**Electric unmanned helicopter for inspection work**

**Who needs it, and why**
- Grid and water utilities, which buy by tender, inspect lines, dams and pipe routes far from any road.
- Crews of two arrive by van, carry the aircraft to the site and fly several sorties a day.

**Goals**
- Payload: 5 kg.
- Mass ready to fly, battery in and payload off: 14 kg.
- Hover with full payload: at least 40 minutes, drawing no more than 1,900 W.
- If drive power fails, the pilot keeps control and can still land.

**Size**
- With everything turning, it stays within a landing platform 2.6 m long.
- Taken apart, no piece exceeds a van shelf of 1,100 x 500 x 700 mm.

**Must fit**
- Depot chargers: 44.4 V nominal.
- Sensor heads in service: four M5 threads, 80 mm along the aircraft by 60 mm across, and an 8-pole, 12 mm push-pull plug.
- Sensor heads up to 220 mm tall must clear level ground.

**Duty and environment**
- Rain and dust: IP54.
- Hard landings at three times the loaded weight.
- Crews change the battery by hand, without tools. Depots replace worn drive parts with hand tools.

**Volume and cost**
- 120 a year.
- Middle price. Tenders weigh purchase price together with spares over the aircraft's life, so neither the cheapest build nor exotic parts will win.

**The maker**
- A small workshop for light machinery and aircraft bodies.
- It can't lay up or cure fibre composites.
- The volume won't pay for closed, hardened moulds.

**Design reasoning**

Sizes are in mm. x runs aft from the mast, y to the right and z up from the ground.

## What the flight asks for

**1. Size for 21 kg, not 19.** The brief's masses add up to 19 kg. Without our own carbon parts I expect about 21 kg, or 206 N. A hard landing is then 618 N.

**2. Use the platform for a large rotor.** A 1,971 rotor sweeps 3.05 m². Ideal hover power is 206 N x 5.25 m/s = 1.08 kW, so 1,900 W allows an overall efficiency of 57 %. A 1,500 rotor would need 31 % more power, about 2.5 kW, and the same battery would last 36 minutes. Two blades come off with one bolt each; more blades mean more joints and a bulkier head.

**3. Twelve cells of 34 Ah.** 44.4 V x 34 Ah = 1,510 Wh, which is 48 minutes at 1,900 W. The cells alone weigh 5.7 kg, so they sit mostly ahead of the mast and balance the tail.

## Turning the rotor, and letting it run on

**4. One gear stage.** The rotor turns at 1,200 rpm, with 17 N m rated and 26 N m peak. A direct motor would have to give all of that. Through 12 and 95 teeth the motor gives 2.15 and 3.3 N m at 9,500 rpm. That is 2.1 and 3.3 kW, against its 3 and 4 kW.

**5. Acetal wheel, steel pinion.** At module 1.5 and 20 wide, 17 N m puts 239 N on the teeth: 239 / (20 x 1.5 x 0.42) = 19 MPa, and 29 MPa at the 26 N m peak. Acetal tires, and softens with heat, so the wheel's life isn't shown yet: it must be worked out at running temperature, then proved by an endurance run. Shifting the profiles by 0.3 keeps the 12-tooth pinion from being undercut.

**6. A one-way clutch in the wheel.** It holds 66 N m and lets the rotor overrun a dead motor. The regulator's back-up cell keeps servos, flight controller and radio alive. The mast runs in two ball bearings 78 apart; dowelled servo posts line up the plates that hold them.

## Holding and steering the blades

**7. A thrust bearing in each grip.** A 0.44 kg blade centred near 0.55 m pulls 0.44 x 0.55 x 126² = 3.8 kN. The 51100 bearing is rated 15.3 kN static. The M6 bolt behind it sees 3,800 / 20.1 = 190 MPa. Radial bearings alone would carry this pull sideways through their races.

**8. Hollowed laminate blades.** Phenolic laminate can be routed here. A stainless bar of 490 x 9 x 4 in the nose brings the section's balance forward, against flutter. The bar pulls 1.5 kN, which its bonded face of 4,410 mm² takes at 0.34 MPa. The blade's root carries 3,800 / ((34 - 14) x 10) = 19 MPa, and the hollowed length beyond it about as much.

**9. Three servos under a swashplate.** Treated as a flat plate, a blade at 22 degrees resists with about 1 N m, or 32 N at its 31 arm. Two blades shared by three servos on 18 arms need 0.4 N m each, against 1.1 rated. Air loads come on top and need a test.

## A tail that comes off

**10. An electric propeller, not a shaft or belt.** A mechanical drive would need a coupling or a tension setting at the boom joint; an electric one needs a plug. The price is that the tail propeller stops if the main battery cuts out. Peak torque asks for 26 / 1.166 = 22 N of side thrust. For the 326 propeller that is 233 W ideal, against 419 W at the motor's rated torque.

**11. A 34 spigot, two keys and two draw latches.** Side thrust and a 3 g landing each bend the spigot by up to 17 N m, at right angles to each other. Together that is 24 N m, or 16 MPa. Bought square carbon tubes stiffen boom and fin. I estimate the first tail modes at 25 and 30 Hz, between the rotor's 20 and 40 Hz.

## Carrying battery, sensor and landing loads

**12. Two narrow frames above, two wide plates below.** The 2 thick side frames stand 56 apart and hold drive, electronics and boom. Three cross beams hang the bay plates from them, 148 apart, with the battery between. A folded box would be stiff but would shut in the wheel.

**13. Payload under the mast.** Two 10 x 9 beams carry the four M5 posts. At 3 g each post loads its beam with 37 N, 42 from the end: 1,550 N mm / 67.5 mm³ = 23 MPa beside the post hole.

**14. One pair of legs, on braced skids.** At 3 g each skid pushes with 309 N, 121 outside the crossmember. That is 37 N m, and 26 MPa in the leg's 44 x 14 foot. The legs stand 142 ahead of the mast, so the landing also twists them; the crossmember's arms lead this twist into the bay plates.

## Making 120 a year

- **Skins:** ABS 2 thick, formed over single-sided moulds and routed. Each half leaves its mould sideways.
- **Vents, formers, ducts, battery ends:** PA12, printed from powder, since most of them follow curved skins.
- **Frames and trays:** aluminium sheet, laser-cut; trays are bent and take clinch nuts.
- **Plates, hub, grips, swashplate:** 7075, milled or turned.
- **Mast, spindle, pinion, clutch sleeve:** steel, turned; the running diameters are ground and the pinion's teeth are hobbed.
- **Legs, skids, blades:** laminate, milled or routed, with bonded covers.
- **Bought:** motors, servos, bearings, clutch, cells, electronics, carbon tubes, latches, plugs.

## Assembly and wiring

1. Build motor, servos and lower bearing onto the main plate; add top plate, upper bearing, mast and wheel.
2. Add side frames, ties, trays, cross beams and battery bay.
3. Run the main motor's power along the right of the frame, and signals and the small supplies along the left, tied to shelves above the wheel.
4. Fit fairing, belly, legs, mast cover and cowl.
5. Fit the head; bolt it through the mast and join the links.
6. Latch on the boom, slide in the battery and bolt on the blades.

To change the wheel, take off the camera pod and the cowl, then take out the battery, both frame ties and the mast pin. Wheel and clutch then drop into the battery bay.

## Check against the brief

- **Payload 5 kg:** mount and drive are sized for it; flight to be tested.
- **Mass 14 kg:** missed. I estimate 15.9 kg, because laminate, ABS and aluminium are heavier than carbon. This also costs flight time. Will you accept 15.9 kg, plus what the changes below add? Above 16 kg, the loads and the hover power must be worked out again.
- **44.4 V:** met, 12 x 3.7 V.
- **1,900 W and 40 minutes:** power likely missed, time to be tested. With blades at 70 % and drive at 80 %, hover takes 1.08 / 0.56 = 1.93 kW before the tail's share. A larger, slower rotor must be worked out: platform and van shelf allow about 2,200, which takes 1.93 x 1,971 / 2,200 = 1.73 kW. Whether the other 170 W cover the tail, the electronics and the added mass must still be checked. If the power holds, a full discharge gives 48 minutes, and 43 with a tenth of the charge kept back.
- **Platform 2.6 m:** met, 2,315 with both rotors turning.
- **Van shelf:** met. The body is 882 x 407 x 609; the boom is 947 long with its propeller turned; a blade is 898.
- **Sensor mount and plug:** met, with four M5 threads at 80 x 60 and an 8-pole, 12 mm push-pull socket.
- **Sensor height 220:** met, 246.
- **IP54:** missed. The cowl's centre seam is sealed, but the side seams only lap, and the vents and the belly's holes for legs and payload posts are open. Filters would choke the small fan, so electronics, plugs and battery must each be sealed to IP54 themselves; cooling must then be tested.
- **Landing without drive power:** missed in part. The clutch frees the rotor and the back-up cell keeps the servos alive, but if the battery cuts out, the tail propeller stops and control of the heading is lost. The tail motor needs a back-up pack that goes dead when the power button is pressed or the battery is taken out; its size has to be worked out, and it adds mass. The landing itself is to be tested.
- **3 g landing:** to be tested by drops, above all for the twist in the legs.
- **Battery by hand:** met, with two latches and a strap handle.
- **Depot repair with hand tools:** to be tested on the wheel change. It isn't shown for the pinion and mast bearings, which are bonded, or for the clutch, which is pressed into its hub. Either hand tools must free them, or depots must get them as spares already joined to their neighbours; this must be settled before release.
- **Middle price:** not costed; purchase price and spares over the aircraft's life must be added up together.

Besides the acetal wheel's life, four weak spots remain. The blade tips pass the tail propeller with less than 20 between them, so boom movement must be measured. A strike would throw fragments: the boom must grow by more than the blades, which lowers the tail modes and shifts the balance aft, so it needs a stiffer spar and the battery further forward. The blades must be whirled for flutter and fatigue. The tail modes need a shake test. The centre of mass lies an estimated 13 behind the mast, close to the 15 I allow.

None of these changes is in the model that follows yet. All of them hold up its release; only the mass is yours to decide.

design.py (build123d, millimetres) builds the pieces and their assembly, and ends with product, the parts list, where each made piece names the folder of its shop programs. Its other words: bodies: what moves as one, the first standing still; joins: how the copies of a body hold; joints: a tree, each at 0 in the pose drawn; stops: copies that meet at the end of a range; loops: pins that close a linkage; couples: gears, screws, belts and cables; cables: drawn only; order: each copy with the way it comes from, and how far; show: about six seconds of the product at work; bends: pressed aside as the other moves; yearly: how many are made in a year; spec: the ratings, loads, sizes and flows of such a product; drives: what moves each axis; tools: tool points with their payload; balances: it walks, flies, swims or balances. Part 1 of 5:

FILE: design.py
"""Electric unmanned helicopter. x runs aft from the mast, y to the aircraft's right, z up from the floor."""

import functools
import math

from build123d import *


SKIN, GLUE_GAP, SEAM = 2.0, 0.15, 0.3
SEAM_Z, BATTERY_SEAM_X, FAIRING_X, BOOM_X, TAIL_X = 377, -200, 215, 406, 1119
FAIRING_RAKE, NOSE_RAKE = 9, 14  # lean of the cowl's rear seam and of the nose, degrees
NOSE_TIP, NOSE_SEAM, NOSE_FLAT = (-476, 404), (-455, 404), 24
BELLY_HALF = 88
ROOF_FALL, ROOF_BLEND, SHOULDER_BLEND = 0.11, 10, 6
# x, top, half widths at roof, over the shoulder, at the shoulder and at the floor, shoulder's height and rise, bottom, floor's rise and blend, rake
HULL_ROWS = [
    (-484, 460, 29, 37, 40, 27, 414, 4, 402, 3, 8, 0),
    (-400, 470, 35, 45, 48, 35, 412, 5, 394, 3, 8, 0),
    (-330, 476, 39, 51, 54, 42, 410, 5, 392, 3, 8, 0),
    (-270, 482, 42, 56, 60, 48, 409, 6, 391, 3, 8, 0),
    (-243, 484, 43, 58, 66, 58, 407, 7, 384, 3, 8, 0),
    (-230, 485, 44, 59, 75, 72, 405, 9, 371, 3, 8, 0),
    (-219, 486, 44, 60, 83, 83, 403, 11, 358, 3, 8, 0),
    (-204, 487, 45, 61, 88, 88, 403, 12, 346, 3, 8, 0),
    (-100, 496, 50, 66, 88, 88, 404, 12, 290, 4, 12, 0),
    (0, 501, 53, 69, 88, 88, 405, 12, 246, 5, 16, 0),
    (128, 501, 49, 67, 88, 88, 406, 12, 246, 5, 16, 0),
    (166, 500, 45, 64, 88, 88, 408, 12, 252, 5, 16, 0),
    (215, 498, 39, 57, 80, 74, 414, 12, 270, 5, 19, 0),
    (280, 494, 33, 48, 64, 54, 427, 11, 305, 5, 20, 0),
    (353, 488, 30, 42, 47, 37, 444, 9, 346, 4, 20, 0),
    (406, 485, 29, 40, 41, 32, 440, 16, 367, 3, 19, 0),
    (460, 482, 27, 38, 40, 30, 436, 19, 375, 3, 18, 0),
    (600, 474, 24, 34, 36, 28, 431, 17, 376, 3, 16, 0),
    (900, 456, 19, 27, 29, 22, 419, 14, 377, 3, 13, 0),
    (1140, 441, 15, 21, 23, 18, 409, 12, 378, 2, 11, 0)]
BELLY_ROWS = [(x, *HULL_ROWS[9][1:]) for x in (-215, -110)] + HULL_ROWS[9:]
BATTERY_ROWS = [
    (-231, 501, 53, 60, 70, 70, 405, 12, 268, 5, 14, -0.075),
    (-228, 501, 53, 62, 77, 77, 405, 12, 257, 5, 15, -0.075),
    (-221, 501, 53, 66, 85, 85, 405, 12, 249, 5, 16, -0.06),
    (-207, 501, 53, 69, 88, 88, 405, 12, 246, 5, 16, -0.02),
    (-190, 501, 53, 69, 88, 88, 405, 12, 246, 5, 16, 0)]
SPANS = {"cowl": (HULL_ROWS, -484, -270, -204, 0, 280), "belly": (BELLY_ROWS, -215, 0, 280), "fairing": (HULL_ROWS, 166, 460), "boom": (HULL_ROWS, 380, 600, 1140), "battery": (BATTERY_ROWS, -231, -190)}
STATIONS = 14  # steps from section to section in each stretch
FIN_OUTLINE = [(944, 421), (1168, 657), (1234, 652), (1051, 421)]
FIN_HALF, FIN_BEVELS = 13, (10, 2, 7)  # bevel of the leading edge, the top and the trailing edge
MAST_OPENING, MAST_OPENING_X, TROUGH_Z, TROUGH_X, LINK_SLOT = (96, 94, 14), -4, 496, (24, 40), (17, 11)
SPINE_X, SPINE_HALF, SPINE_T, SPINE_LAP, ROOF_SCREWS = (-433, 224), 13, 1.5, 6, [(x, 9) for x in (-420, -345, -130, 95, 205)]
SEAL_T, SEAL_ROOM, SEAL_HALF, LINK_SEAL, LINK_SEAL_HOLE, SUNK_HEAD = 1.4, 1, 4, (21, 16, 0.8), (9.4, 4.5, 0.8), 6
BELLY_VENT = [(146, 292), (188, 292), (188, 354), (146, 354)]
COWL_VENT = [(225, 440), (268, 447), (263, 476), (231, 478)]
VENT_DEPTH, VENT_WALL = 8, 2.4
GRILLE, GRILLE_SLOPE, GRILLE_SIZE, GRILLE_HOLES = (312, 0, 323), 30, (82, 60, 2.5), (-24, 0, 24)
COWL_SCREWS = [(-232, 455), (-229, 428), (-195, 435)]
SILL_SCREW_Z, SILL_Z, SILL_X = 383.5, (364, 390), (-198, 166)
ANTENNA_X, ANTENNA_Z, ANTENNA_D, ANTENNA_H, ANTENNA_PITCH = (-256, 317), (470, 494), (54, 46), 21, 30
POD_OUTLINE = [(-473, 404), (-453, 364, 3), (-414, 377, 3), (-411, 404)]
POD_HALF, POD_SCREWS, CAMERA, CAMERA_DIP = 22, [(-423, y) for y in (-12, 12)], (-461.5, 0, 381), 26.6
LEAD_HOLE, PLUG_HOLE, NOSE_LEAD, REAR_LEAD = 8, 16, (-421, 0), (173, 0)

# ---- Frame
FRAME_Y, FRAME_T, BAY_Y = 28, 2, 74
BEAM_X, BEAM_T, BEAM_Z, BEAM_SCREW_Z = (-164, -124, 159), 8, (369, 378, 388, 403), (373.5, 395.5)
PLATE_Z, PLATE_X, PLATE_SKIN, PLATE_SCREW_X, PLATE_SCREW_Z = (401, 411, 416), (-113, 47), 4, (-105, -52, 14, 41), 406
TOP_PLATE_Z, TOP_PLATE_T = 481, 9
TRAY_Z, TRAY_T, TRAY_FLANGE, TRAY_SCREW_Z = 405, 1.5, 14, 414
NOSE_TRAY_X, NOSE_TRAY_SCREWS = (-448, -132), (-320, -250, -176)
REAR_TRAY_X, REAR_TRAY_SCREWS, NOSE_CAP_SCREW, EAR_T = (84, 270), (100, 155, 208), -440, 3
BRIDGE_L, BRIDGE_SCREWS, BRIDGE_SCREW_Z = 50, (-272, -252), 461
BRACKET_SCREWS = [(-214, 452), (-212, 424)]
RAIL_X, RAIL, RAIL_SCREWS, RAIL_SCREW_Z, BAY_Z, BAY_SCREW_Z = (-68, 146), (12, 2), (-55, 12, 118), 260.5, (256, 267), 261.5
POWER_TRAY_X, POWER_TRAY_SCREWS, PLUG_Z, PLUG_PITCH = (84, 182), [(x, y) for x in (98, 138) for y in (-67, 67)], 312, 50
BOARD, BOARD_X, BOARD_HOLES, STANDOFF = (76, 112, 1.6), 143, [(x, y) for x in (-33, 33) for y in (-51, 51)], 8
SOCKET_X, SOCKET_T, SOCKET_HALF, SOCKET_SCREW, SOCKET_D, TAIL_PLUG_PITCH = (306, 397), 12, 29, 24, 37, 44
KEY_D, KEY_L, KEY_X, CLOCK_X, TAIL_FLOAT = 5, 35, 385, (318, 414), 0.3  # two dowels clock the tail plug to the spigot, and the spigot to the keys
SPIGOT_Z, SPIGOT_D, SPIGOT_WALL, SPIGOT_X, FORMER_X, FORMER_L = 437.5, 34, 2, (301, 566), (372, 550), 14
# Carbon spars keep the tail's first mode, about 25 Hz, between one and two swings for each turn of the rotor. Side, wall and corner; from and to
SPAR, SPAR_X, SPAR_Z = (35, 1, 2.5), (422, 975), 402.5
FIN_SPAR, FIN_SPAR_ALONG, FIN_ANGLE, MOTOR_JACK, MOTOR_JACK_ALONG = (18, 1, 1.5), (-280, -46), 48.5, (10, 14), -33
BOARD_PADS = {"battery +": (-26, 12), "battery -": (-26, -12), "main +": (-24, 36), "main -": (-6, 36), "tail": (26, 38), "servo": (-24, -38), "nose": (8, -48), "controller": (29, -13), "payload": (12, 49)}
# Equipment on the trays: middle along x, then length, width and height
EQUIPMENT = {"Radar": (-438, 18, 46, 40), "Radio": (-372, 76, 44, 20), "Servo regulator": (-317, 30, 44, 40), "Main controller": (-194, 86, 44, 30),
             "Flight controller": (124, 64, 42, 24), "Tail controller": (220, 56, 30, 14)}
# Their keyed sockets: from and to along x, y and z, about the middle of the unit's foot
UNIT_SOCKETS = {"Radar": [(9, 11, 8, 16, 8, 15)], "Radio": [(-40, -38, -4, 16, 6, 15), (28, 37, -18, 18, 14, 22)], "Servo regulator": [(-6, 6, -20, 4, 28, 42), (-17, -15, 11, 19, 29, 38)], "Main controller": [(43, 45, -17, 19, 3, 25)],
                "Flight controller": [(32, 34, -17, 6, 7, 17), (-34, -32, -16, 19, 12, 22), (-30, -14, -23, -21, 17, 24), (18, 26, 4, 12, 24, 26)], "Tail controller": [(-30, -28, -6, 12, 3, 12), (28, 30, -6, 6, 3, 12)]}
AERIAL, AERIAL_X, SMA = (9, 32), (-30, 20), (6.35, 6, 25.4 / 36)  # SMA socket: thread, length, pitch
FAN, FAN_HOLES, FAN_Z, DUCT_X, DUCT_HALF, DUCT_WALL, DUCT_MOUTH_Z = (40, 28), 32, 427, (-301, -275), 21, 1.2, (389, 398)  # standard 40 fan
BUFFER, CLINCH_D, GUARD_X, GUARD_HALF = 8, 4.2, -222, 25
TOP_RAIL_X, TOP_RAIL, TOP_RAIL_PLAY, TOP_RAIL_SCREWS = (-198, -36), (10, 5), (0.4, 0.5), [(x, 372) for x in (-187, -144, -90, -47)]
PAYLOAD_X, PAYLOAD_Y, PAYLOAD_BEAM, PAYLOAD_POST, PAYLOAD_SOCKET_X = (-40, 40), 30, (10, 9), (8, 10), 98
GUIDE_SCREWS, GUIDE_Z, GUIDE_T, TIE_Y, TIE_X, TIE_H = PLATE_SCREW_X[1::2], 400.5, 2, (50, 62.5), (-38, 38), 9.5
GEAR_NOTCH, STRAP_Z, STRAP_SCREWS = (70, 400), (366, 375), [(x, 394) for x in (-94, -78, 78, 94)]

# ---- Battery and latches
CELL, CELLS, CELL_X, TAB_Z, CELL_TAB, CELL_LINK = (250, 10.4, 90), 12, -214, 20, (5, 3, 28), (17, 28, 1)
CELL_SPACER, CELL_GAP = (246, 88, 4), 2.9  # foam between the pairs lets the cells swell by 9 %
CASE_T, CASE_HALF, CASE_END, PAD_ROOM, CASE_LAP, END_T, END_CHAMFER = 0.8, 72.4, 68, 2, 10, 6, 5
PAD_SIZE, PAD_X, FLOOR_PAD_Y, SIDE_PAD_Z = (220, 36, 3), -77, 48, (290, 334)  # the cells squeeze the foam by a third
GUIDE_PIN, GUIDE_PIN_Z, GUIDE_PLAY, PLUG_FLOAT = (8, 28), 290, 0.15, 0.4  # the pins take the side load, since the contacts float further
CASE_SCREWS, BMS, BMS_SCREWS = [(CASE_END - CASE_LAP / 2, y) for y in (-45, 45)], (8, 120, 64), [(y, z) for y in (-55, 55) for z in (-27, 27)]
BALANCE_PITCH = 2.5  # JST XH, 13 ways
CASE_H = CELL[2] + 2 * PAD_ROOM + 2 * CASE_T
CASE_Z = BAY_Z[1] + CASE_H / 2
BUTTON_AT, BUTTON = (-225.3, 45, 345), (14, 1.2)
HANDLE, HANDLE_AT, HANDLE_SCREWS = (120, 20, 2), (-220.5, 0, 316), [(y, z) for y in (-54, 54) for z in (-5, 5)]
LATCH_L, KEEPER_L, LATCH_W, LATCH_H, LATCH_FLOOR, LATCH_SCREW = 57, 19, 36, 12, 4, (9, 9)
BATTERY_LATCH_Z = 343

LEG_X, LEG_W, LEG_T, TRACK, KNEE_Z, PAD_Y, PAD_Z, FOOT_T = -142, 44, 16, 407, 142, (84, 100), (240, 292), 14
FOOT_Y, FOOT_BOLTS = 39, [(x, y) for x in (-14, 14) for y in (46, 63)]
TONGUE_T, TONGUE_Z, TONGUE_TIP, KNEE_BOLTS, KNEE_INSERT = 11.5, 112, 6, [(-9, 134), (9, 134), (0, 120)], (8, 7.5, 12)
CROSS_SCREWS, CROSS_ARM = (-6, 6, 64), (72, 12)
BELLY_SCREWS = [(LEG_X, 8), (FAIRING_X - 11, 14)]
PANEL, PANEL_ALONG = (31, 112, 2.5), 78
SKID_T, SKID_COVER, SKID_WALL, SKID_BEVEL = 17, 1, 3.5, 4
SKID_OUTLINE = [(-268, 26), (-236, 0), (225, 0), (259, 27), (-112, 126, 8), (-118, KNEE_Z), (-163, KNEE_Z), (-158, 126), (-90, 26, 8), (-214, 26, 10), (-232, 34), (-249, 34)]
SKID_WINDOW = [(-95, 107, 5), (-39, 26, 14), (208, 26, 3.5)]

# ---- Main drive
MODULE, PINION_TEETH, GEAR_TEETH, SHIFT, BACKLASH = 1.5, 12, 95, 0.3, 0.15  # the pinion's teeth are shifted out, the gear's in
MOTOR_X = -MODULE * (PINION_TEETH + GEAR_TEETH) / 2
MOTOR_D, MOTOR_H, MOTOR_SHAFT, MOTOR_PCD, MOTOR_PILOT = 63, 56, 8, 30, (23, 2)
GEAR_Z, GEAR_W, GEAR_WEB, GEAR_PCD, GEAR_SEAT = 377, 20, 6, 46, 38
PINION_Z, PINION_HUB, PINION_W = 367, 9, 22
MAST_D, MAST_BORE, MAST_Z, MAST_PIN_Z = 15, 10, (365, 579), 368.8
MAST_FIT, MAST_SLIDE, SLIDE_Z = 14.98, 14.95, (504, 548)  # ground sizes: in bearings, sleeve and hub, and where the swash ball slides
CLUTCH, CLUTCH_Z, SLEEVE_TOP, SLEEVE_FLANGE = (25, 32, 30), 372.5, 402.7, 30
LOWER_BEARING_Z, HUB_RECESS, DOWEL = 405, 40, (2, 8)
MAST_BEARING, GRIP_BEARING, SWASH_BEARING, PIVOT_BEARING = (15, 28, 7, 19.2), (10, 19, 5, 12.9), (30, 37, 4, 32.2), (3, 7, 3, 4.3)  # bore, outside, width, inner ring's outside
LEAD_IN, BOND = 0.4, 0.02  # chamfer of a seat, and its play for retaining compound
MAST_SEAT, GRIP_SEAT = MAST_BEARING[1] + BOND, GRIP_BEARING[1] + BOND

# ---- Rotor head
HUB_Z, AZIMUTH, PITCH, LAG, CONE = 587, -107, 6.5, 6, 3
ROTOR_D, BLADE_BOLT, CHORD, BLADE_T, ROOT_R, FORK, FORK_PLAY, BOLT_HOLE = 1971, 105, 70, 10, 17, 18, 0.1, 8.1
HUB_HALF, HUB_STEM, HUB_FOOT, HUB_TOP, HUB_BOLT_Z, HUB_SLIT = 24, (15, 10.5), 556, 600, 566, 2.2
SPINDLE_D, SPINDLE_HALF, DAMPER, DAMPER_BORE, DAMPER_PRELOAD = 10, 74, (17, 8), 9.7, 0.5
GRIP_X, GRIP_R, FORK_R, FORK_FLAT, FORK_DEPTH, ARM_SEAT, ARM_END, ARM_SCREWS = 26, 13, 17.5, 16, 21, 12, 55, (38, 49)
THRUST_BEARING, THRUST_WASHER, THRUST_SPACER, THRUST_BORE, SPINDLE_WASHER = (10, 24, 9), (11, 2.5), (13, 24, 2.5), 24.5, (6.4, 17, 3)  # bearing 51100
THRUST_AT = SPINDLE_HALF - THRUST_BEARING[2]
THRUST_X = THRUST_AT - THRUST_SPACER[2]
OUTER_BEARING_X = THRUST_X - 0.2 - GRIP_BEARING[2]
PITCH_R, INNER_R, OUTER_R, LINK_L, BALL_D, BALL_HALF, EYE_L, KNUCKLE_L = 31, 23, 38, 66, 7, 3.5, 17, 10
SWASH_Z = HUB_Z + PITCH_R * math.sin(math.radians(PITCH)) - math.sqrt(LINK_L**2 - (PITCH_R * math.cos(math.radians(PITCH)) - INNER_R) ** 2)
SWASH_BEARING_Z, LUG_T, SWASH_TOP, LUG_HALF = -12.5, 6, 4.5, 3.5  # the low lugs let a follower's eye lean 24 degrees each way
SWASH_RING, RING_GROOVE, RACE_SCREW_X = (29, 32, 0.6), 0.7, 20  # what holds the swash bearing's races
FOLLOWER_PIVOT, FOLLOWER_L, FOLLOWER_R, LINK_T, PIVOT_FLANGE = (-11.5, 562), 40.5, 25.5, 5, (8.1, 0.8)
SERVO_ANGLES, HORN_L, SERVO_T, POST_T, POST_W, POST_SCREWS, COVER_SCREW = (180, 60, -60), 18, 20.6, 6, 28, (-10, 10), 4.5
SERVO_Z, SERVO_R = SWASH_Z - LINK_L, OUTER_R - HORN_L
SERVO_CASE, SERVO_HOLES, SERVO_AXIS = (20, 40.4), (10, 49.5), 10.1  # standard servo

# ---- Tail
TAIL_AXIS, PROP_D, PROP_ANGLE, TAIL_PCD, PROP_PCD = (1166, 612), 326, 30, 25, 12
TAIL_MOTOR_D, TAIL_MOTOR_H, TAIL_SEAT, INSERT_D, INSERT_BORE = 46, 32, 14, 35, 16

COARSE = {3: 0.5, 4: 0.7, 5: 0.8, 6: 1.0}
CLEAR = {3: 3.4, 4: 4.5, 5: 5.5}
X, Y, Z = Vector(1, 0, 0), Vector(0, 1, 0), Vector(0, 0, 1)
SIDES = (1, -1)  # right, left
ON_BASE = (Align.CENTER, Align.CENTER, Align.MIN)


# ---- Features
def facing(point, way):
    """A place whose z points along way."""
    return Location(Plane(Vector(point), z_dir=Vector(way)))


def polar(radius, angle, z=0.0):
    return Vector(radius * math.cos(math.radians(angle)), radius * math.sin(math.radians(angle)), z)


def outline(points):
    """A face through corners (x, y), or (x, y, radius) where they are round."""
    corners, ends = [Vector(*p[:2]) for p in points], []
    for k, here in enumerate(corners):
        radius = points[k][2] if len(points[k]) > 2 else 0
        back, on = (corners[k - 1] - here).normalized(), (corners[(k + 1) % len(corners)] - here).normalized()
        half = math.radians(back.get_angle(on)) / 2
        reach = radius / math.tan(half)
        ends.append([here + back * reach, here + (back + on).normalized() * (radius / math.sin(half) - radius), here + on * reach] if radius else [here])
    edges = []
    for a, b in zip(ends, ends[1:] + ends[:1]):
        if len(a) > 1:
            edges.append(Edge.make_three_point_arc(*a))
        edges.append(Edge.make_line(a[-1], b[0]))
    face = Face(Wire(edges))
    return face if face.normal_at().Z > 0 else -face


def inset(points, depth):
    """The corners of a polygon whose sides have moved inward by depth, one figure or one for each side."""
    corners = [Vector(*p[:2]) for p in points]
    pairs = list(zip(corners, corners[1:] + corners[:1]))
    turn = math.copysign(1, sum(a.cross(b).Z for a, b in pairs))
    normals = [Z.cross((b - a).normalized()) * turn for a, b in pairs]
    depths = depth if isinstance(depth, (tuple, list)) else [depth] * len(points)
    moved = [c + meeting(normals[k - 1], depths[k - 1], normals[k], depths[k]) for k, c in enumerate(corners)]
    return [(p.X, p.Y) for p in moved]


def meeting(one, first, two, second):
    """How far a corner moves when its sides move along their normals."""
    cross = one.cross(two).Z
    if abs(cross) < 0.25:
        return (one * first + two * second) / (1 + one.dot(two))
    return Vector(first * two.Y - second * one.Y, second * one.X - first * two.X) / cross


def with_radius(points, radius):
    return [(*p[:2], radius) for p in points]


def block(x0, x1, y0, y1, z0, z1):
    return Solid.make_box(abs(x1 - x0), abs(y1 - y0), abs(z1 - z0), Plane((min(x0, x1), min(y0, y1), min(z0, z1))))


def across(points, y0, y1):
    """A side outline (x, z), drawn out from y0 to y1."""
    return Solid.extrude(Pos(0, y0, 0) * (Plane.XZ * outline(points)), Y * (y1 - y0))


def along(points, x0, x1):
    """An end outline (y, z), drawn out from x0 to x1."""
    return Solid.extrude(Pos(x0, 0, 0) * (Plane.YZ * outline(points)), X * (x1 - x0))


def upward(points, z0, z1):
    """A plan outline (x, y), drawn up from z0 to z1."""
    return Solid.extrude(Pos(0, 0, z0) * outline(points), Z * (z1 - z0))


def both_sides(half):
    """The whole of an outline that is given to one side of its second axis."""
    return half + [(-p[0], *p[1:]) for p in half[::-1]]


def boss(at, way, d, length, mode=Mode.ADD):
    with Locations(facing(at, way)):
        Cylinder(d / 2, length, align=ON_BASE, mode=mode)


def drill(at, way, d, depth):
    boss(at, way, d, depth, Mode.SUBTRACT)


def tap(at, way, d, depth):
    """A blind thread, with its core hole three pitches deeper."""
    drill(at, way, d, depth)
    drill(at, way, d - COARSE[d], depth + 3 * COARSE[d])


def seat(at, way, d, depth):
    """A bore with a lead-in."""
    drill(at, way, d, depth)
    with Locations(facing(at, way)):
        Cone(d / 2 + LEAD_IN, d / 2, LEAD_IN, align=ON_BASE, mode=Mode.SUBTRACT)


def turned(profile, axis=Axis.Z, mode=Mode.ADD):
    """Revolves (radius, place along the axis)."""
    face = Plane.XZ * outline(profile) if axis == Axis.Z else outline([(p[1], p[0], *p[2:]) for p in profile])
    revolve(face, axis, mode=mode)


def ring(bore, outside, z0, z1, mode=Mode.ADD):
    turned([(bore / 2, z0), (outside / 2, z0), (outside / 2, z1), (bore / 2, z1)], mode=mode)


def broken(profile, *corners, by=LEAD_IN):
    """The profile with a chamfer at each of those corners."""
    out = []
    for k, p in enumerate(profile):
        here = Vector(p)
        cut = [here + (Vector(q) - here).normalized() * by for q in (profile[k - 1], profile[(k + 1) % len(profile)])]
        out += [(v.X, v.Y) for v in cut] if k in corners else [p]
    return out


def teeth(count, shift):
    """Involute teeth at 20 degrees, the first one on +x."""
    pitch, pressure = MODULE * count / 2, math.radians(20)
    base, root, tip = pitch * math.cos(pressure), pitch - (1.25 - shift) * MODULE, pitch + (1 + shift) * MODULE

    def half(radius):
        roll = math.acos(min(base / radius, 1))
        return math.degrees(((math.pi / 2 + 2 * shift * math.tan(pressure)) * MODULE - BACKLASH) / (2 * pitch) + math.tan(pressure) - pressure - math.tan(roll) + roll)

    start, edges = max(base, root), []
    for k in range(count):
        mid = 360 * k / count
        for way in (-1, 1):
            edges.append(Edge.make_three_point_arc(*(polar(r, mid + way * half(r)) for r in (start, (start + tip) / 2, tip))))
            if start > root:
                edges.append(Edge.make_line(polar(root, mid + way * half(root)), polar(start, mid + way * half(start))))
        edges.append(Edge.make_line(polar(tip, mid - half(tip)), polar(tip, mid + half(tip))))
        edges.append(Edge.make_line(polar(root, mid + half(root)), polar(root, mid + 360 / count - half(root))))
    return Face(Wire.combine(edges)[0])


# ---- The skin
def row_at(rows, x):
    """The row at x, on curves that pass through the given rows and never overshoot them."""
    rates = [[(v - u) / (b[0] - a[0]) for u, v in zip(a, b)] for a, b in zip(rows, rows[1:])]
    slopes = [rates[0], *([2 * p * q / (p + q) if p * q > 0 else 0 for p, q in zip(a, b)] for a, b in zip(rates, rates[1:])), rates[-1]]
    k = min(max(sum(r[0] <= x for r in rows) - 1, 0), len(rows) - 2)
    h = rows[k + 1][0] - rows[k][0]
    t = (x - rows[k][0]) / h
    return [(1 + 2 * t) * (1 - t) ** 2 * a + t * (1 - t) ** 2 * h * p + t * t * (3 - 2 * t) * b + t * t * (t - 1) * h * q for a, b, p, q in zip(rows[k], rows[k + 1], slopes[k], slopes[k + 1])]


def corners_of(row):
    top, roof, upper, wide, floor, shoulder, rise, bottom, keel = row[1:10]
    return [Vector(0, top), Vector(roof, top - ROOF_FALL * roof), Vector(upper, shoulder + rise), Vector(wide, shoulder), Vector(floor, bottom + keel), Vector(0, bottom)]


def section(before, row, after, wall):
    """The skin's outline across x, or the one that lies a wall inside it."""
    half, back, ahead = corners_of(row), corners_of(before), corners_of(after)
    ways = [(b - a).normalized() for a, b in zip(half, half[1:])]
    inward = [Vector(w.Y, -w.X) for w in ways]
    depth = [wall * math.hypot(1, (ahead[i] + ahead[i + 1] - back[i] - back[i + 1]).dot(n) / 2 / (after[0] - before[0])) for i, n in enumerate(inward)]
    legs = [[half[0] + Vector(0, depth[0] / inward[0].Y)]]
    for i, blend in enumerate((ROOF_BLEND, SHOULDER_BLEND, SHOULDER_BLEND, row[10]), 1):
        a, b = (min(blend, 0.42 * (half[j] - half[i]).length) for j in (i - 1, i + 1))
        shifts, middle = [inward[i - 1] * depth[i - 1], meeting(inward[i - 1], depth[i - 1], inward[i], depth[i]), inward[i] * depth[i]], (inward[i - 1] + inward[i]).normalized()
        lack = wall * math.hypot(1, (ahead[i] - back[i]).dot(middle) / (after[0] - before[0])) - (shifts[0] + shifts[1] * 2 + shifts[2]).dot(middle) / 4  # keeps the wall in a steep corner
        legs.append([half[i] - ways[i - 1] * a + shifts[0], half[i] + shifts[1] + middle * 2 * max(lack, 0) * (wall > 0), half[i] + ways[i] * b + shifts[2]])
    legs.append([half[5] + Vector(0, depth[4] / inward[4].Y)])
    edges = []
    for side in SIDES:
        placed = [[Vector(row[0] + row[11] * (p.Y - row[6]), side * p.X, p.Y) for p in leg[::side]] for leg in legs[::side]]
        for a, b in zip(placed, placed[1:]):
            edges += [Edge.make_line(a[-1], b[0])] + ([Edge.make_bezier(*b)] if len(b) > 1 else [])
    return Wire(edges)


@functools.cache
def skin(name, wall=0.0):
    """The solid body under one stretch of the skin, or the room a wall inside it."""
    rows, *marks = SPANS[name]
    marks[0] += wall if name == "battery" else 0
    faces = []
    for start, end in zip(marks, marks[1:]):
        places = [start + (end - start) * k / STATIONS for k in range(STATIONS + 1)]
        stretch = Solid.make_loft([section(*(row_at(rows, x + step) for step in (-1, 0, 1)), wall) for x in places])
        faces += [f for f in stretch.faces() if f.geom_type != GeomType.PLANE or all(abs(f.center().X - x) > 1e-3 for x in marks[1:-1])]
    return Solid(Shell(faces)).fix()


@functools.cache
def on_skin(name, x, z):
    """The point of the right side at x and z, and its outward normal."""
    point, normal = max(skin(name).find_intersection_points(Axis((x, 0, z), Y)), key=lambda hit: hit[0].Y)
    return point, normal * math.copysign(1, normal.Y)


@functools.cache
def under_belly(x, y):
    """The point of the belly's floor at x and y, and its outward normal."""
    point, normal = min(skin("belly").find_intersection_points(Axis((x, y, 0), Z)), key=lambda hit: hit[0].Z)
    return point, normal * math.copysign(1, -normal.Z)


@functools.cache
def on_roof(x, y):
    """The point of the cowl's roof at x and y, and its outward normal."""
    point, normal = max(skin("cowl").find_intersection_points(Axis((x, y, 0), Z)), key=lambda hit: hit[0].Z)
    return point, normal * math.copysign(1, normal.Z)


def flipped(v, side):
    v = Vector(v)
    return Vector(v.X, side * v.Y, v.Z)


def seam_line(point, rake, shift, reach):
    """The side of a leaning seam through point that lies toward reach."""
    x, z, lean = point[0] + shift, point[1], math.tan(math.radians(rake))
    return [(x - 200 * lean, z - 200), (x + 200 * lean, z + 200), (reach, z + 200), (reach, z - 200)]


def latch_window(x, z, gap=0.3):
    return with_radius([(x - KEEPER_L - gap, z - LATCH_W / 2 - gap), (x + LATCH_L + gap, z - LATCH_W / 2 - gap), (x + LATCH_L + gap, z + LATCH_W / 2 + gap), (x - KEEPER_L - gap, z + LATCH_W / 2 + gap)], 3.3)


@functools.cache
def fin_room():
    """The room in the fin: flat sides, bevelled toward the edges."""
    rim = inset(FIN_OUTLINE, SKIN)
    half = FIN_HALF - SKIN
    room = across(rim, -half, half)
    for a, b, bevel in zip(rim, rim[1:], FIN_BEVELS):
        edge = Vector(b[0] - a[0], 0, b[1] - a[1]).normalized()
        for side in SIDES:
            room = room.split(Plane((a[0], 0, a[1]), z_dir=edge.cross(Y) * half + Y * side * bevel), Keep.BOTTOM)
    for side in SIDES:  # blunts the tip
        room = room.split(Plane((rim[2][0] - 3, 0, rim[2][1]), z_dir=(1, 0.8 * side, 0.3)), Keep.BOTTOM)
    return room


# ---- Skins and what is set into them
BELOW_BOOM = [(TAIL_X, 360), (1260, 360), (1260, 452), (TAIL_X, 452)]
LEG_WINDOW = [(LEG_X - LEG_W / 2 - 1, 230), (LEG_X + LEG_W / 2 + 1, 230), (LEG_X + LEG_W / 2 + 1, PAD_Z[1] + 1, 3.2), (LEG_X - LEG_W / 2 - 1, PAD_Z[1] + 1, 3.2)]
FIN_PLACE = Pos(TAIL_AXIS[0], 0, TAIL_AXIS[1]) * Rot(0, 90 - FIN_ANGLE, 0)  # z runs up the fin
MOTOR_JACK_AT = (FIN_PLACE * Pos(0, FIN_HALF + GLUE_GAP, MOTOR_JACK_ALONG)).position
LEAD_WAY = (FIN_PLACE * Rot(0, -30, 0)).x_axis.direction
GRILLE_PLACE = Pos(GRILLE) * Rot(0, -GRILLE_SLOPE, 0)
TAIL_SCREWS = [(TAIL_AXIS[0] + p.X, TAIL_AXIS[1] + p.Y) for p in (polar(TAIL_PCD / 2, 90 * k) for k in range(4))]


def vent_window(corners):
    return with_radius(corners, 3.2)


def cowl_notch():
    (x0, z0), second, third, (x1, z1) = COWL_VENT
    return [(x0 - 12, z0 - 2), (*second, 3.2), (*third, 3.2), (x1 - 12, z1 + 0.75)]


def duct_mouth():
    x0, x1, half = DUCT_X[0] + DUCT_WALL, DUCT_X[1] - DUCT_WALL, DUCT_HALF - DUCT_WALL
    return upward(with_radius([(x0, -half), (x1, -half), (x1, half), (x0, half)], 3.2), *DUCT_MOUTH_Z)


def half_skin(name, x0, x1, z0=0, z1=700):
    add(skin(name))
    add(skin(name, SKIN), mode=Mode.SUBTRACT)
    add(block(x0, x1, SEAM / 2, 120, z0, z1), mode=Mode.INTERSECT)


def other_hand(piece):
    with BuildPart() as part:
        add(piece.mirror(Plane.XZ))
    return part.part


@functools.cache
def make_cowl_right():
    with BuildPart() as part:
        half_skin("cowl", -470, 260, z0=SEAM_Z + SEAM / 2)
        add(across(seam_line(NOSE_SEAM, NOSE_RAKE, SEAM / 2, -560), -10, 120), mode=Mode.SUBTRACT)
        add(across(seam_line((FAIRING_X, SEAM_Z), FAIRING_RAKE, -SEAM / 2, 320), -10, 120), mode=Mode.SUBTRACT)
        with BuildSketch(Plane.XY.offset(470)):
            with Locations((MAST_OPENING_X, 0)):
                RectangleRounded(*MAST_OPENING)
            with Locations((ANTENNA_X[0], 0)):
                Circle(ANTENNA_D[0] / 2 - 1)
        extrude(amount=40, mode=Mode.SUBTRACT)
        for x, z in COWL_SCREWS:
            point, normal = on_skin("cowl", x, z)
            drill(point + normal * 2, -normal, CLEAR[3], 6)
        for point, normal in (on_roof(*spot) for spot in ROOF_SCREWS):
            drill(point + normal * 2, -normal, CLEAR[3], 6)
            with Locations(facing(point + normal, -normal)):
                Cone(SUNK_HEAD / 2 + 1, 1, SUNK_HEAD / 2, align=ON_BASE, mode=Mode.SUBTRACT)
        add(duct_mouth(), mode=Mode.SUBTRACT)  # air inlet
        for x in BEAM_X[::2]:
            drill((x, BELLY_HALF + 2, SILL_SCREW_Z), -Y, CLEAR[3], 6)
        drill((*POD_SCREWS[1], 390), Z, LEAD_HOLE, 15)  # post of the sensor pod
        drill((*NOSE_LEAD, 390), Z, LEAD_HOLE, 15)  # camera lead
    return part.part


def make_cowl_left():
    return other_hand(make_cowl_right())


@functools.cache
def make_belly_right():
    with BuildPart() as part:
        half_skin("belly", BATTERY_SEAM_X + SEAM / 2, FAIRING_X - SEAM / 2, z1=SEAM_Z - SEAM / 2)
        add(across(latch_window(BATTERY_SEAM_X, BATTERY_LATCH_Z), 60, 100), mode=Mode.SUBTRACT)
        add(across(vent_window(BELLY_VENT), 60, 100), mode=Mode.SUBTRACT)
        add(across(LEG_WINDOW, FOOT_Y - 1, 100), mode=Mode.SUBTRACT)
        for x in PAYLOAD_X:  # for the payload's posts and its plug
            drill((x, PAYLOAD_Y, 240), Z, PAYLOAD_POST[0] + 4, 15)
        drill((PAYLOAD_SOCKET_X, 0, 240), Z, PLUG_HOLE, 15)
        for point, normal in (under_belly(*spot) for spot in BELLY_SCREWS):
            drill(point + normal * 2, -normal, CLEAR[3], 6)
    return part.part


def make_belly_left():
    return other_hand(make_belly_right())


@functools.cache
def make_fairing_right():
    with BuildPart() as part:
        half_skin("fairing", FAIRING_X + SEAM / 2, BOOM_X - SEAM / 2)
        add(across(seam_line((FAIRING_X, SEAM_Z), FAIRING_RAKE, SEAM / 2, 150), -10, 120), mode=Mode.SUBTRACT)
        add(across(cowl_notch(), 25, 100), mode=Mode.SUBTRACT)
        add(across(latch_window(BOOM_X, SPIGOT_Z), 25, 100), mode=Mode.SUBTRACT)
        for x in GRILLE_HOLES:  # air outlet
            place = GRILLE_PLACE * Pos(x, 14, -6)
            drill(place.position, place.z_axis.direction, 20, 16)
        drill((ANTENNA_X[1], 8, 480), Z, LEAD_HOLE, 20)  # antenna lead
    return part.part


def make_fairing_left():
    return other_hand(make_fairing_right())


@functools.cache
def boom_half():
    with BuildPart() as part:
        add(skin("boom"))
        add(fin_room().offset_3d([], SKIN))
        add(skin("boom", SKIN).fuse(fin_room()), mode=Mode.SUBTRACT)
        add(block(BOOM_X + SEAM / 2, 1300, GLUE_GAP / 2, 120, 0, 700), mode=Mode.INTERSECT)
        add(across(BELOW_BOOM, -10, 100), mode=Mode.SUBTRACT)
        add(across(latch_window(BOOM_X, SPIGOT_Z), 25, 100), mode=Mode.SUBTRACT)
    return part.part


def make_boom_right():
    with BuildPart() as part:
        add(boom_half())
        drill((TAIL_AXIS[0], FIN_HALF + 1, TAIL_AXIS[1]), -Y, INSERT_D - 2, 6)
        drill(MOTOR_JACK_AT + Y, -Y, MOTOR_JACK[0] + 0.2, 6)
    return part.part


def make_boom_left():
    with BuildPart() as part:
        add(boom_half().mirror(Plane.XZ))
        for x, z in TAIL_SCREWS:
            drill((x, -FIN_HALF - 1, z), Y, 6.5, 6)
    return part.part


def nose_end(body, wall):
    """The body, cut off by the nose's leaning face and its two facets."""
    lean = math.radians(NOSE_RAKE)
    out, tip = Vector(-math.cos(lean), 0, math.sin(lean)), Vector(NOSE_TIP[0], 0, NOSE_TIP[1])
    body = body.split(Plane(tip - out * wall, z_dir=out), Keep.BOTTOM)
    for side in SIDES:
        facet = (out + Y * side * 1.1).normalized()
        body = body.split(Plane(tip + Y * side * NOSE_FLAT - facet * wall, z_dir=facet), Keep.BOTTOM)
    return body


def make_nose_cap():
    """The radar's window, with a lip that the cowl halves close on."""
    with BuildPart() as part:
        add(nose_end(skin("cowl") & across(seam_line(NOSE_SEAM, NOSE_RAKE, -SEAM / 2, -560), -90, 90), 0))
        add(skin("cowl", SKIN + GLUE_GAP) & across(seam_line(NOSE_SEAM, NOSE_RAKE, 5, -560), -90, 90) & across(seam_line(NOSE_SEAM, NOSE_RAKE, -2, -380), -90, 90))
        add(nose_end(skin("cowl", SKIN + 1.6) & block(-490, -400, -90, 90, 380, 480), SKIN), mode=Mode.SUBTRACT)
        for side in SIDES:  # ears to the nose tray
            add(nose_end(block(-490, NOSE_CAP_SCREW + 6, side * (FRAME_Y + 0.05), side * (FRAME_Y + EAR_T), TRAY_SCREW_Z - 6, TRAY_SCREW_Z + 6), 1))
            drill((NOSE_CAP_SCREW, side * FRAME_Y, TRAY_SCREW_Z), Y * side, CLEAR[3], EAR_T)
    return part.part


CAMERA_PLACE = facing(CAMERA, Vector(-math.cos(math.radians(CAMERA_DIP)), 0, -math.sin(math.radians(CAMERA_DIP))))


POD_SEAT_Z = TRAY_Z - 16


def make_sensor_pod():
    with BuildPart() as part:
        add(across(POD_OUTLINE, -POD_HALF, POD_HALF))
        chamfer([e for e in part.edges() if abs(abs(e.center().Y) - POD_HALF) < 1e-6 and e.center().Z < POD_OUTLINE[0][1] - 1], 2)
        add(across(inset(POD_OUTLINE, (SKIN, SKIN, SKIN, -1)), 3 - POD_HALF, POD_HALF - 3), mode=Mode.SUBTRACT)
        add(skin("cowl", -SEAM - GLUE_GAP), mode=Mode.SUBTRACT)
        for x, y in POD_SCREWS:  # posts up to the nose tray
            boss((x, y, 376), Z, 9, 16)
            boss((x, y, 390), Z, 7, TRAY_Z - 390)
            drill((x, y, 365), Z, CLEAR[3], 45)
            drill((x, y, 365), Z, 6.2, POD_SEAT_Z - 365)
        drill((CAMERA_PLACE * Pos(0, 0, 2)).position, -CAMERA_PLACE.z_axis.direction, 12.2, 7)
    return part.part


def vent(name, corners):
    """A ramp that sinks toward the front and lets the cooling air out."""
    rim = inset(corners, GLUE_GAP)
    low, high = (on_skin(name, *p)[0] - Y * 0.4 for p in rim[1:3])
    front = on_skin(name, (rim[0][0] + rim[3][0]) / 2, (rim[0][1] + rim[3][1]) / 2)[0] - Y * VENT_DEPTH
    normal = (high - low).cross(front - low).normalized()
    ramp = Plane(low, z_dir=normal * math.copysign(1, normal.Y))
    with BuildPart() as part:
        add((across(with_radius(rim, 3.1), 20, 100) & skin(name)).split(ramp.offset(-VENT_WALL), Keep.TOP))
        add(across(inset(rim, (VENT_WALL, -1, VENT_WALL, -1)), 20, 100).split(ramp, Keep.TOP), mode=Mode.SUBTRACT)
    return part.part


@functools.cache
def make_belly_vent_right():
    return vent("belly", BELLY_VENT)


def make_belly_vent_left():
    return other_hand(make_belly_vent_right())


@functools.cache
def make_cowl_vent_right():
    return vent("fairing", COWL_VENT)


def make_cowl_vent_left():
    return other_hand(make_cowl_vent_right())


def make_inlet_grille():
    length, width, thick = GRILLE_SIZE
    with BuildPart() as part:
        with BuildSketch(Plane(GRILLE_PLACE).offset(-15)):
            RectangleRounded(length, width, 6)
            with GridLocations(6, 28, 11, 2):
                SlotOverall(22, 4, rotation=90, mode=Mode.SUBTRACT)
        extrude(amount=30)
        add(skin("fairing", -thick), mode=Mode.INTERSECT)
        add(skin("fairing", -GLUE_GAP), mode=Mode.SUBTRACT)
    return part.part


def servo_frame(angle):
    """x points out along the servo's arm, y toward its case."""
    return Rot(0, 0, angle)


def post_points(offsets):
    return [(servo_frame(a) * Pos(SERVO_R + r, SERVO_T + POST_T / 2)).position for a in SERVO_ANGLES for r in offsets]


COVER_FOOT_Z, COVER_FLOOR_Z, LINK_SLOT_R = TOP_PLATE_Z + TOP_PLATE_T, TROUGH_Z - SKIN, OUTER_R - 1.5
SPINE_DEPTHS, SEAL_DEPTHS = (SKIN + SEAL_ROOM, SKIN + SEAL_ROOM + SPINE_T), (SKIN + SEAL_ROOM - SEAL_T, SKIN + SEAL_ROOM)
SPINE_JOINT = MAST_OPENING_X - MAST_OPENING[0] / 2 - SPINE_LAP


def round_mast(more, z0=480):
    """The cowl's opening for the mast, so much larger all round."""
    length, width, radius = MAST_OPENING
    return upward(with_radius([(MAST_OPENING_X + x * (length / 2 + more), y * (width / 2 + more)) for x, y in ((-1, -1), (1, -1), (1, 1), (-1, 1))], radius + more), z0, 510)


def round_antenna(d):
    return Solid.make_cylinder(d / 2, 50, Plane((ANTENNA_X[0], 0, 450)))


def under_roof(plan, outer, inner):
    """What lies of that solid between two depths under the cowl's outside."""
    return (plan & skin("cowl", outer)) - skin("cowl", inner)


def roof_bosses(spots):
    for point, normal in ((flipped(v, side) for v in on_roof(*spot)) for spot in spots for side in SIDES):
        boss(point - normal * (SKIN + 0.1), -normal, 7.5, 9)
        drill(point, -normal, 2.3, 12)


def make_mast_cover():
    """Its trough clears the swashplate at its lowest and most tilted, and sheds rain to both sides. The cowl's halves close on its rim and its spine"""
    flat, ramp = TROUGH_X
    with BuildPart() as part:
        add(round_mast(-SEAM, COVER_FLOOR_Z) & skin("cowl"))
        add(under_roof(round_mast(-SEAM) - round_mast(-5), 0, SPINE_DEPTHS[1]))
        add(under_roof((round_mast(SPINE_LAP) + block(0, SPINE_X[1], -SPINE_HALF, SPINE_HALF, 480, 510)) - round_mast(-2), *SPINE_DEPTHS))
        roof_bosses(ROOF_SCREWS[3:])
        add(across(both_sides([(flat, TROUGH_Z), (ramp, TROUGH_Z + 5.5), (ramp, 510)]), -60, 60), mode=Mode.SUBTRACT)
        boss((0, 0, TROUGH_Z), Z, 2 * COLLAR_R + 4, 1)
        drill((0, 0, 485), Z, 2 * COLLAR_R + 1, 25)
        for p in post_points([COVER_SCREW]):
            boss(p + Z * COVER_FOOT_Z, Z, 9, COVER_FLOOR_Z - COVER_FOOT_Z + 1)
            drill(p + Z * COVER_FOOT_Z, Z, CLEAR[3], 15)
            drill(p + Z * (COVER_FOOT_Z + 4), Z, 6.2, 15)
        with BuildSketch(Plane.XY.offset(485)):
            with PolarLocations(LINK_SLOT_R, 3, SERVO_ANGLES[1]):
                SlotOverall(*LINK_SLOT)
        extrude(amount=25, mode=Mode.SUBTRACT)
    return part.part


def make_roof_spine():
    """Lap strip under the seam of the cowl's halves, with a collar on the front antenna"""
    foot, taper = (ANTENNA_X[0], 0, ANTENNA_Z[0]), (ANTENNA_D[0] - ANTENNA_D[1]) / 2 / ANTENNA_H
    with BuildPart() as part:
        add(under_roof(block(SPINE_X[0], SPINE_JOINT - SEAM, -SPINE_HALF, SPINE_HALF, 450, 510) + round_antenna(ANTENNA_D[0] + 10), *SPINE_DEPTHS))
        add(round_antenna(ANTENNA_D[0] + 2) & block(-300, -200, -40, 40, ANTENNA_Z[0] + 3, 510) & skin("cowl", SPINE_DEPTHS[0]))
        with Locations(foot):
            Cone(ANTENNA_D[0] / 2 + GLUE_GAP, ANTENNA_D[0] / 2 + GLUE_GAP - 15 * taper, 15, align=ON_BASE, mode=Mode.SUBTRACT)
        roof_bosses(ROOF_SCREWS[:3])
    return part.part


def make_front_seal():
    with BuildPart() as part:
        strip = block(SPINE_X[0], SPINE_JOINT - SEAM, -SEAL_HALF, SEAL_HALF, 450, 510)
        add(under_roof((strip + round_antenna(ANTENNA_D[0] + 9)) - round_antenna(ANTENNA_D[0] - 1), *SEAL_DEPTHS))
    return part.part


def make_rear_seal():
    with BuildPart() as part:
        strip = block(0, SPINE_X[1], -SEAL_HALF, SEAL_HALF, 480, 510)
        add(under_roof((strip + round_mast(SPINE_LAP - 0.5)) - round_mast(0.5), *SEAL_DEPTHS))
    return part.part


def make_link_seal():
    """A rubber apron under each slot of the mast cover. Its lips wipe the link's sides, and leave it room to swing"""
    with BuildPart() as part:
        with BuildSketch():
            SlotOverall(*LINK_SEAL[:2])
            RectangleRounded(*LINK_SEAL_HOLE, mode=Mode.SUBTRACT)
        extrude(amount=LINK_SEAL[2])
    return part.part


def make_roof_rib():
    """Lap strip under the seam of cowl and fairing"""
    seam = (FAIRING_X, SEAM_Z), FAIRING_RAKE
    with BuildPart() as part:
        add(skin("fairing", SKIN + GLUE_GAP) & (across(seam_line(*seam, 7, 150), -60, 60) & across(seam_line(*seam, -7, 320), -60, 60) & block(200, 260, -60, 60, 480, 510)))
        add(skin("fairing", SKIN + 3.2), mode=Mode.SUBTRACT)
    return part.part


def make_antenna_pad():
    x, top = ANTENNA_X[1], ANTENNA_Z[1]
    with BuildPart() as part:
        with Locations((x, 0, top - 12)):
            Cone(ANTENNA_D[0] / 2 + 6, ANTENNA_D[0] / 2 + 0.5, 12, align=ON_BASE)
        add(skin("fairing", -GLUE_GAP), mode=Mode.SUBTRACT)
        add(block(x - 40, x + 40, -40, 40, 470, top - 9), mode=Mode.SUBTRACT)
        drill((x, 8, 480), Z, LEAD_HOLE, 20)
    return part.part


def make_end_cap():
    """Lens of the tail light."""
    with BuildPart() as part:
        add(skin("boom") & across([(TAIL_X + SEAM / 2, 370), (TAIL_X + 5, 370), (TAIL_X + 9, 410, 150), (TAIL_X + 5, 450), (TAIL_X + SEAM / 2, 450)], -40, 40))
        add(skin("boom", SKIN + GLUE_GAP) & block(TAIL_X - 8, TAIL_X + 2, -40, 40, 370, 450))
        add(skin("boom", 2 * SKIN) & block(TAIL_X - 10, TAIL_X + 3, -40, 40, 370, 450), mode=Mode.SUBTRACT)
    return part.part


def make_sill():
    """Lap strip behind the level seam; the cowl's screws pass through it"""
    with BuildPart() as part:
        with BuildSketch():
            add(outline(with_radius([(SILL_X[0], SILL_Z[0]), (SILL_X[1], SILL_Z[0]), (SILL_X[1], SILL_Z[1]), (SILL_X[0], SILL_Z[1])], 2)))
            with Locations(*[(x, SILL_SCREW_Z) for x in BEAM_X[::2]]):
                Circle(CLEAR[3] / 2, mode=Mode.SUBTRACT)
        extrude(amount=SKIN)
    return part.part


def make_fairing_rib():
    """Lap strip behind the seam of belly and fairing"""
    with BuildPart() as part:
        add(skin("fairing", SKIN + GLUE_GAP) & block(FAIRING_X - 7, FAIRING_X + 7, -100, 100, 200, SEAM_Z - 2))
        add(skin("fairing", SKIN + GLUE_GAP) & block(BELLY_SCREWS[1][0] - 6, FAIRING_X, -22, 22, 200, 300))
        add(skin("fairing", SKIN + 3.2), mode=Mode.SUBTRACT)
        for side in SIDES:
            point, normal = (flipped(v, side) for v in under_belly(*BELLY_SCREWS[1]))
            boss(point - normal * (SKIN + 1), -normal, 7.5, 8)
            drill(point, -normal, 2.3, 12)
    return part.part


def make_keel_pad():
    """Under the crossmember; the belly's halves are screwed to it, and its two ramps lead the battery up"""
    step = LEG_X - LEG_W / 2 - SEAM
    ramp = [(step - 32, 240), (step - 32, 251.5), (step, BAY_Z[1] - 0.2), (step, BAY_Z[0]), (LEG_X, BAY_Z[0]), (LEG_X, 240)]
    with BuildPart() as part:
        add(block(LEG_X - 7, LEG_X + 7, -27, 27, 240, BAY_Z[0]))
        add([across(ramp, side * 23, side * 27) for side in SIDES])
        add(skin("belly", SKIN + 0.1), mode=Mode.INTERSECT)
        for side in SIDES:
            point, normal = (flipped(v, side) for v in under_belly(*BELLY_SCREWS[0]))
            drill(point, -normal, 2.3, 12)
    return part.part


def former(name, x0, x1):
    """A rim that follows the skin, on a thin web."""
    add(skin(name, SKIN + GLUE_GAP) & block(x0, x1, -60, 60, 300, 500))
    add(skin(name, 2 * SKIN + GLUE_GAP) & block(x0 + 2, x1 + 1, -60, 60, 300, 500), mode=Mode.SUBTRACT)


def square(side, radius, z=0.0):
    return both_sides([(side / 2, z - side / 2, radius), (side / 2, z + side / 2, radius)])


def spar_socket(x0, x1, start):
    """A collar for the boom's spar, which lies close under the spigot."""
    add(along(square(SPAR[0] + 4, SPAR[2] + 2, SPAR_Z), x0, x1))
    add(along(square(SPAR[0] + 2 * GLUE_GAP, SPAR[2], SPAR_Z), start, x1), mode=Mode.SUBTRACT)
    add(block(start, x1, -6, 6, SPAR_Z, SPIGOT_Z), mode=Mode.SUBTRACT)


def fin_socket(start, end):
    add(FIN_PLACE * upward(square(FIN_SPAR[0] + 2 * GLUE_GAP, FIN_SPAR[2]), start, end), mode=Mode.SUBTRACT)


def make_fairing_former():
    x, half = FORMER_X[0], FRAME_Y + FRAME_T + GLUE_GAP
    with BuildPart() as part:
        former("fairing", x, x + FORMER_L)
        add(block(x, x + FORMER_L, -half - 2, half + 2, SPIGOT_Z - SOCKET_HALF - 2, SPIGOT_Z + SOCKET_HALF + 2))
        add(block(x - 1, x + FORMER_L + 1, -half, half, SPIGOT_Z - SOCKET_HALF - SEAM, SPIGOT_Z + SOCKET_HALF + SEAM), mode=Mode.SUBTRACT)
        drill((x - 1, 0, 386), X, 28, 5)
    return part.part

def make_root_former():
    x0, x1, butt = BOOM_X + SEAM / 2, BOOM_X + 16, SOCKET_X[1] + SOCKET_T / 2
    seat_y = FRAME_Y + FRAME_T
    with BuildPart() as part:
        former("boom", x0, x1)
        spar_socket(x0, SPAR_X[0] + FORMER_L, SPAR_X[0])
        add(block(x0, SPAR_X[0], -15, 15, SPAR_Z - 15, SPAR_Z + 2), mode=Mode.SUBTRACT)
        boss((butt, 0, SPIGOT_Z), X, SPIGOT_D + 6, x1 - butt)
        for side in SIDES:
            boss((butt, 0, SPIGOT_Z + side * SOCKET_SCREW), X, 13, x1 - butt)
            drill((butt, 0, SPIGOT_Z + side * SOCKET_SCREW), X, KEY_D + 0.1, KEY_X + KEY_L - butt)
            add(block(x0, x1, side * (seat_y - 8), side * (seat_y + 5), SPIGOT_Z - LATCH_W / 2 - 3, SPIGOT_Z + LATCH_W / 2 + 3))
            add(block(x0 - 1, x1 + 1, side * seat_y, side * 60, SPIGOT_Z - LATCH_W / 2 - SEAM, SPIGOT_Z + LATCH_W / 2 + SEAM), mode=Mode.SUBTRACT)
            for way in SIDES:
                drill((BOOM_X + LATCH_SCREW[0], side * seat_y, SPIGOT_Z + way * LATCH_SCREW[1]), -Y * side, 4, 6)
        seat((butt, 0, SPIGOT_Z), X, SPIGOT_D + 0.2, 40)
        drill((CLOCK_X[1], 0, SPIGOT_Z), Y, DOWEL[0] + 0.1, seat_y)
    return part.part


def make_boom_former():
    x = FORMER_X[1]
    with BuildPart() as part:
        former("boom", x, x + FORMER_L)
        boss((x, 0, SPIGOT_Z), X, SPIGOT_D + 5, FORMER_L)
        spar_socket(x, x + FORMER_L, x)
        seat((x, 0, SPIGOT_Z), X, SPIGOT_D + 0.2, FORMER_L)
    return part.part


FIN_FILL = FIN_HALF - SKIN - GLUE_GAP


def make_fin_root():
    """Plugs the end of the boom's spar, and takes the fin's"""
    x, plug = SPAR_X[1], SPAR[0] - 2 * (SPAR[1] + GLUE_GAP)
    with BuildPart() as part:
        former("boom", x, x + FORMER_L)
        add(block(x, x + FORMER_L, -40, 40, SPAR_Z + plug / 2, 500), mode=Mode.SUBTRACT)
        add(along(square(plug, SPAR[2] - SPAR[1], SPAR_Z), x - 35, x + 22))
        add(along(square(plug - 5, 2, SPAR_Z), x - 35, x - 6), mode=Mode.SUBTRACT)
        add(FIN_PLACE * block(-12, 12, -FIN_FILL, FIN_FILL, FIN_SPAR_ALONG[0] + 4, FIN_SPAR_ALONG[0] + 58))
        fin_socket(FIN_SPAR_ALONG[0], FIN_SPAR_ALONG[0] + 60)
    return part.part


def make_fin_head():
    """Joins the fin's spar to the motor's insert, and holds the socket for the motor's plug"""
    with BuildPart() as part:
        add(FIN_PLACE * block(-14, 14, -FIN_FILL, FIN_FILL, FIN_SPAR_ALONG[1] - 25, -8))
        fin_socket(FIN_SPAR_ALONG[1] - 26, FIN_SPAR_ALONG[1])
        drill((TAIL_AXIS[0], -FIN_HALF, TAIL_AXIS[1]), Y, INSERT_D + 2 * GLUE_GAP, 2 * FIN_HALF)
        drill(MOTOR_JACK_AT, -Y, MOTOR_JACK[0] + 0.2, 2 * FIN_HALF)
        drill(MOTOR_JACK_AT - Y * (MOTOR_JACK[1] + 3), -LEAD_WAY, 7, 20)  # way for the lead
    return part.part


@functools.cache
def make_cowl_bracket_right():
    """Three posts for the cowl's screws, on a plate at the side frame"""
    y = FRAME_Y + FRAME_T
    with BuildPart() as part:
        for x, z in COWL_SCREWS:
            point, normal = on_skin("cowl", x, z)
            boss(point - normal * (SKIN + 0.1), -normal, 8, 40)
            drill(point - normal * SKIN, -normal, 2.3, 11)
        add(block(-300, -100, -50, y + 1, 380, 500), mode=Mode.SUBTRACT)
        add(across(with_radius([(-239, 416), (-187, 416), (-187, 459), (-239, 459)], 6), y, y + 3))
        for x, z in BRACKET_SCREWS:
            drill((x, y, z), Y, CLEAR[3], 3)
    return part.part


def make_cowl_bracket_left():
    return other_hand(make_cowl_bracket_right())


def frame_holes():
    """(x, z, diameter) in a side frame."""
    threes = [(x, PLATE_SCREW_Z) for x in PLATE_SCREW_X] + [(x, TRAY_SCREW_Z) for x in NOSE_TRAY_SCREWS + REAR_TRAY_SCREWS] + [(x, BRIDGE_SCREW_Z) for x in BRIDGE_SCREWS]
    threes += [(x, SPIGOT_Z + way * SOCKET_SCREW) for x in SOCKET_X for way in SIDES] + [(SOCKET_X[1], SPIGOT_Z + way * LATCH_SCREW[1]) for way in SIDES]
    return [(*p, CLEAR[3]) for p in threes] + [(x, BEAM_SCREW_Z[1], CLEAR[4]) for x in BEAM_X] + [(*p, CLINCH_D) for p in BRACKET_SCREWS + STRAP_SCREWS]


def make_side_frame():
    foot, deck, low, high, end = BEAM_Z[2], PLATE_Z[1], SPIGOT_Z - SOCKET_HALF, SPIGOT_Z + SOCKET_HALF, SOCKET_X[1] + SOCKET_T / 2
    notch, arch = GEAR_NOTCH
    with BuildPart() as part:
        with BuildSketch():
            add(outline([(-330, 402, 4), (-215, 402, 10), (-185, foot, 10), (-notch, foot, 1), (-notch, arch, 3), (notch, arch, 3), (notch, foot, 1), (190, foot, 20), (290, low, 20), (end, low, 2), (end, high, 2),
                         (270, high, 20), (120, 440, 20), (66, deck, 10), (3, deck, 2), (-1, deck - 3, 2), (-10, deck - 3, 2), (-14, deck, 2), (-120, deck, 8), (-180, high, 10), (-282, high, 8), (-330, 422, 6)]))
            windows = [[(-308, 424), (-245, 424), (-245, 450), (-280, 450)], [(-180, 422), (-146, 422), (-180, 454)],
                       [(108, 422), (176, 422), (176, 441), (124, 431)], [(186, 422), (294, 422), (294, 457), (268, 457), (186, 443)], [(318, 419), (368, 419), (368, 456), (318, 456)]]
            for window in windows:
                add(outline(with_radius(window, 3)), mode=Mode.SUBTRACT)
            for x, z, d in frame_holes():
                with Locations((x, z)):
                    Circle(d / 2, mode=Mode.SUBTRACT)
        extrude(amount=FRAME_T)
    return part.part


def make_frame_tie():
    """Closes a side frame under the main gear; with both taken off, the gear drops out through the battery's bay."""
    (notch, arch), (low, high), end = GEAR_NOTCH, STRAP_Z, STRAP_SCREWS[-1][0] + 5
    with BuildPart() as part:
        with BuildSketch():
            add(outline(both_sides([(notch + 8, low, 10), (end, BEAM_Z[2], 6), (end, arch - 1, 3), (notch + 1, arch - 1, 3), (notch + 1, high, 4)])))
            with Locations(*STRAP_SCREWS):
                Circle(CLEAR[3] / 2, mode=Mode.SUBTRACT)
        extrude(amount=FRAME_T)
    return part.part


def bay_holes():
    return ([(x, BEAM_SCREW_Z[0], CLEAR[4]) for x in BEAM_X] + [(LEG_X + x, BAY_SCREW_Z, CLEAR[4]) for x in CROSS_SCREWS] + [(x, RAIL_SCREW_Z, CLEAR[3]) for x in RAIL_SCREWS]
            + [(x, RAIL_SCREW_Z, CLEAR[4]) for x in PAYLOAD_X] + [(*p, 3.2) for p in TOP_RAIL_SCREWS]
            + [(BATTERY_SEAM_X + LATCH_SCREW[0], BATTERY_LATCH_Z + way * LATCH_SCREW[1], 3) for way in SIDES])


def make_bay_plate():
    """Its front edge is the battery's stop."""
    low, high, front = BAY_Z[0], BEAM_Z[1], BATTERY_SEAM_X - SEAM / 2
    with BuildPart() as part:
        with BuildSketch():
            add(outline(with_radius([(front, high), (front, 322), (-166, low), (RAIL_X[1], low), (167, 368), (167, high)], 3)))
            windows = [[(-170, 320), (-152, 278), (-132, 278), (-132, 320)], [(-114, 276), (-84, 276), (-6, 366), (-114, 366)], [(-68, 269), (128, 269), (5, 354)], [(12, 366), (138, 279), (153, 366)]]
            for window in windows:
                add(outline(with_radius(window, 5)), mode=Mode.SUBTRACT)
            for x, z, d in bay_holes():
                with Locations((x, z)):
                    Circle(d / 2, mode=Mode.SUBTRACT)
        extrude(amount=FRAME_T)
    return part.part
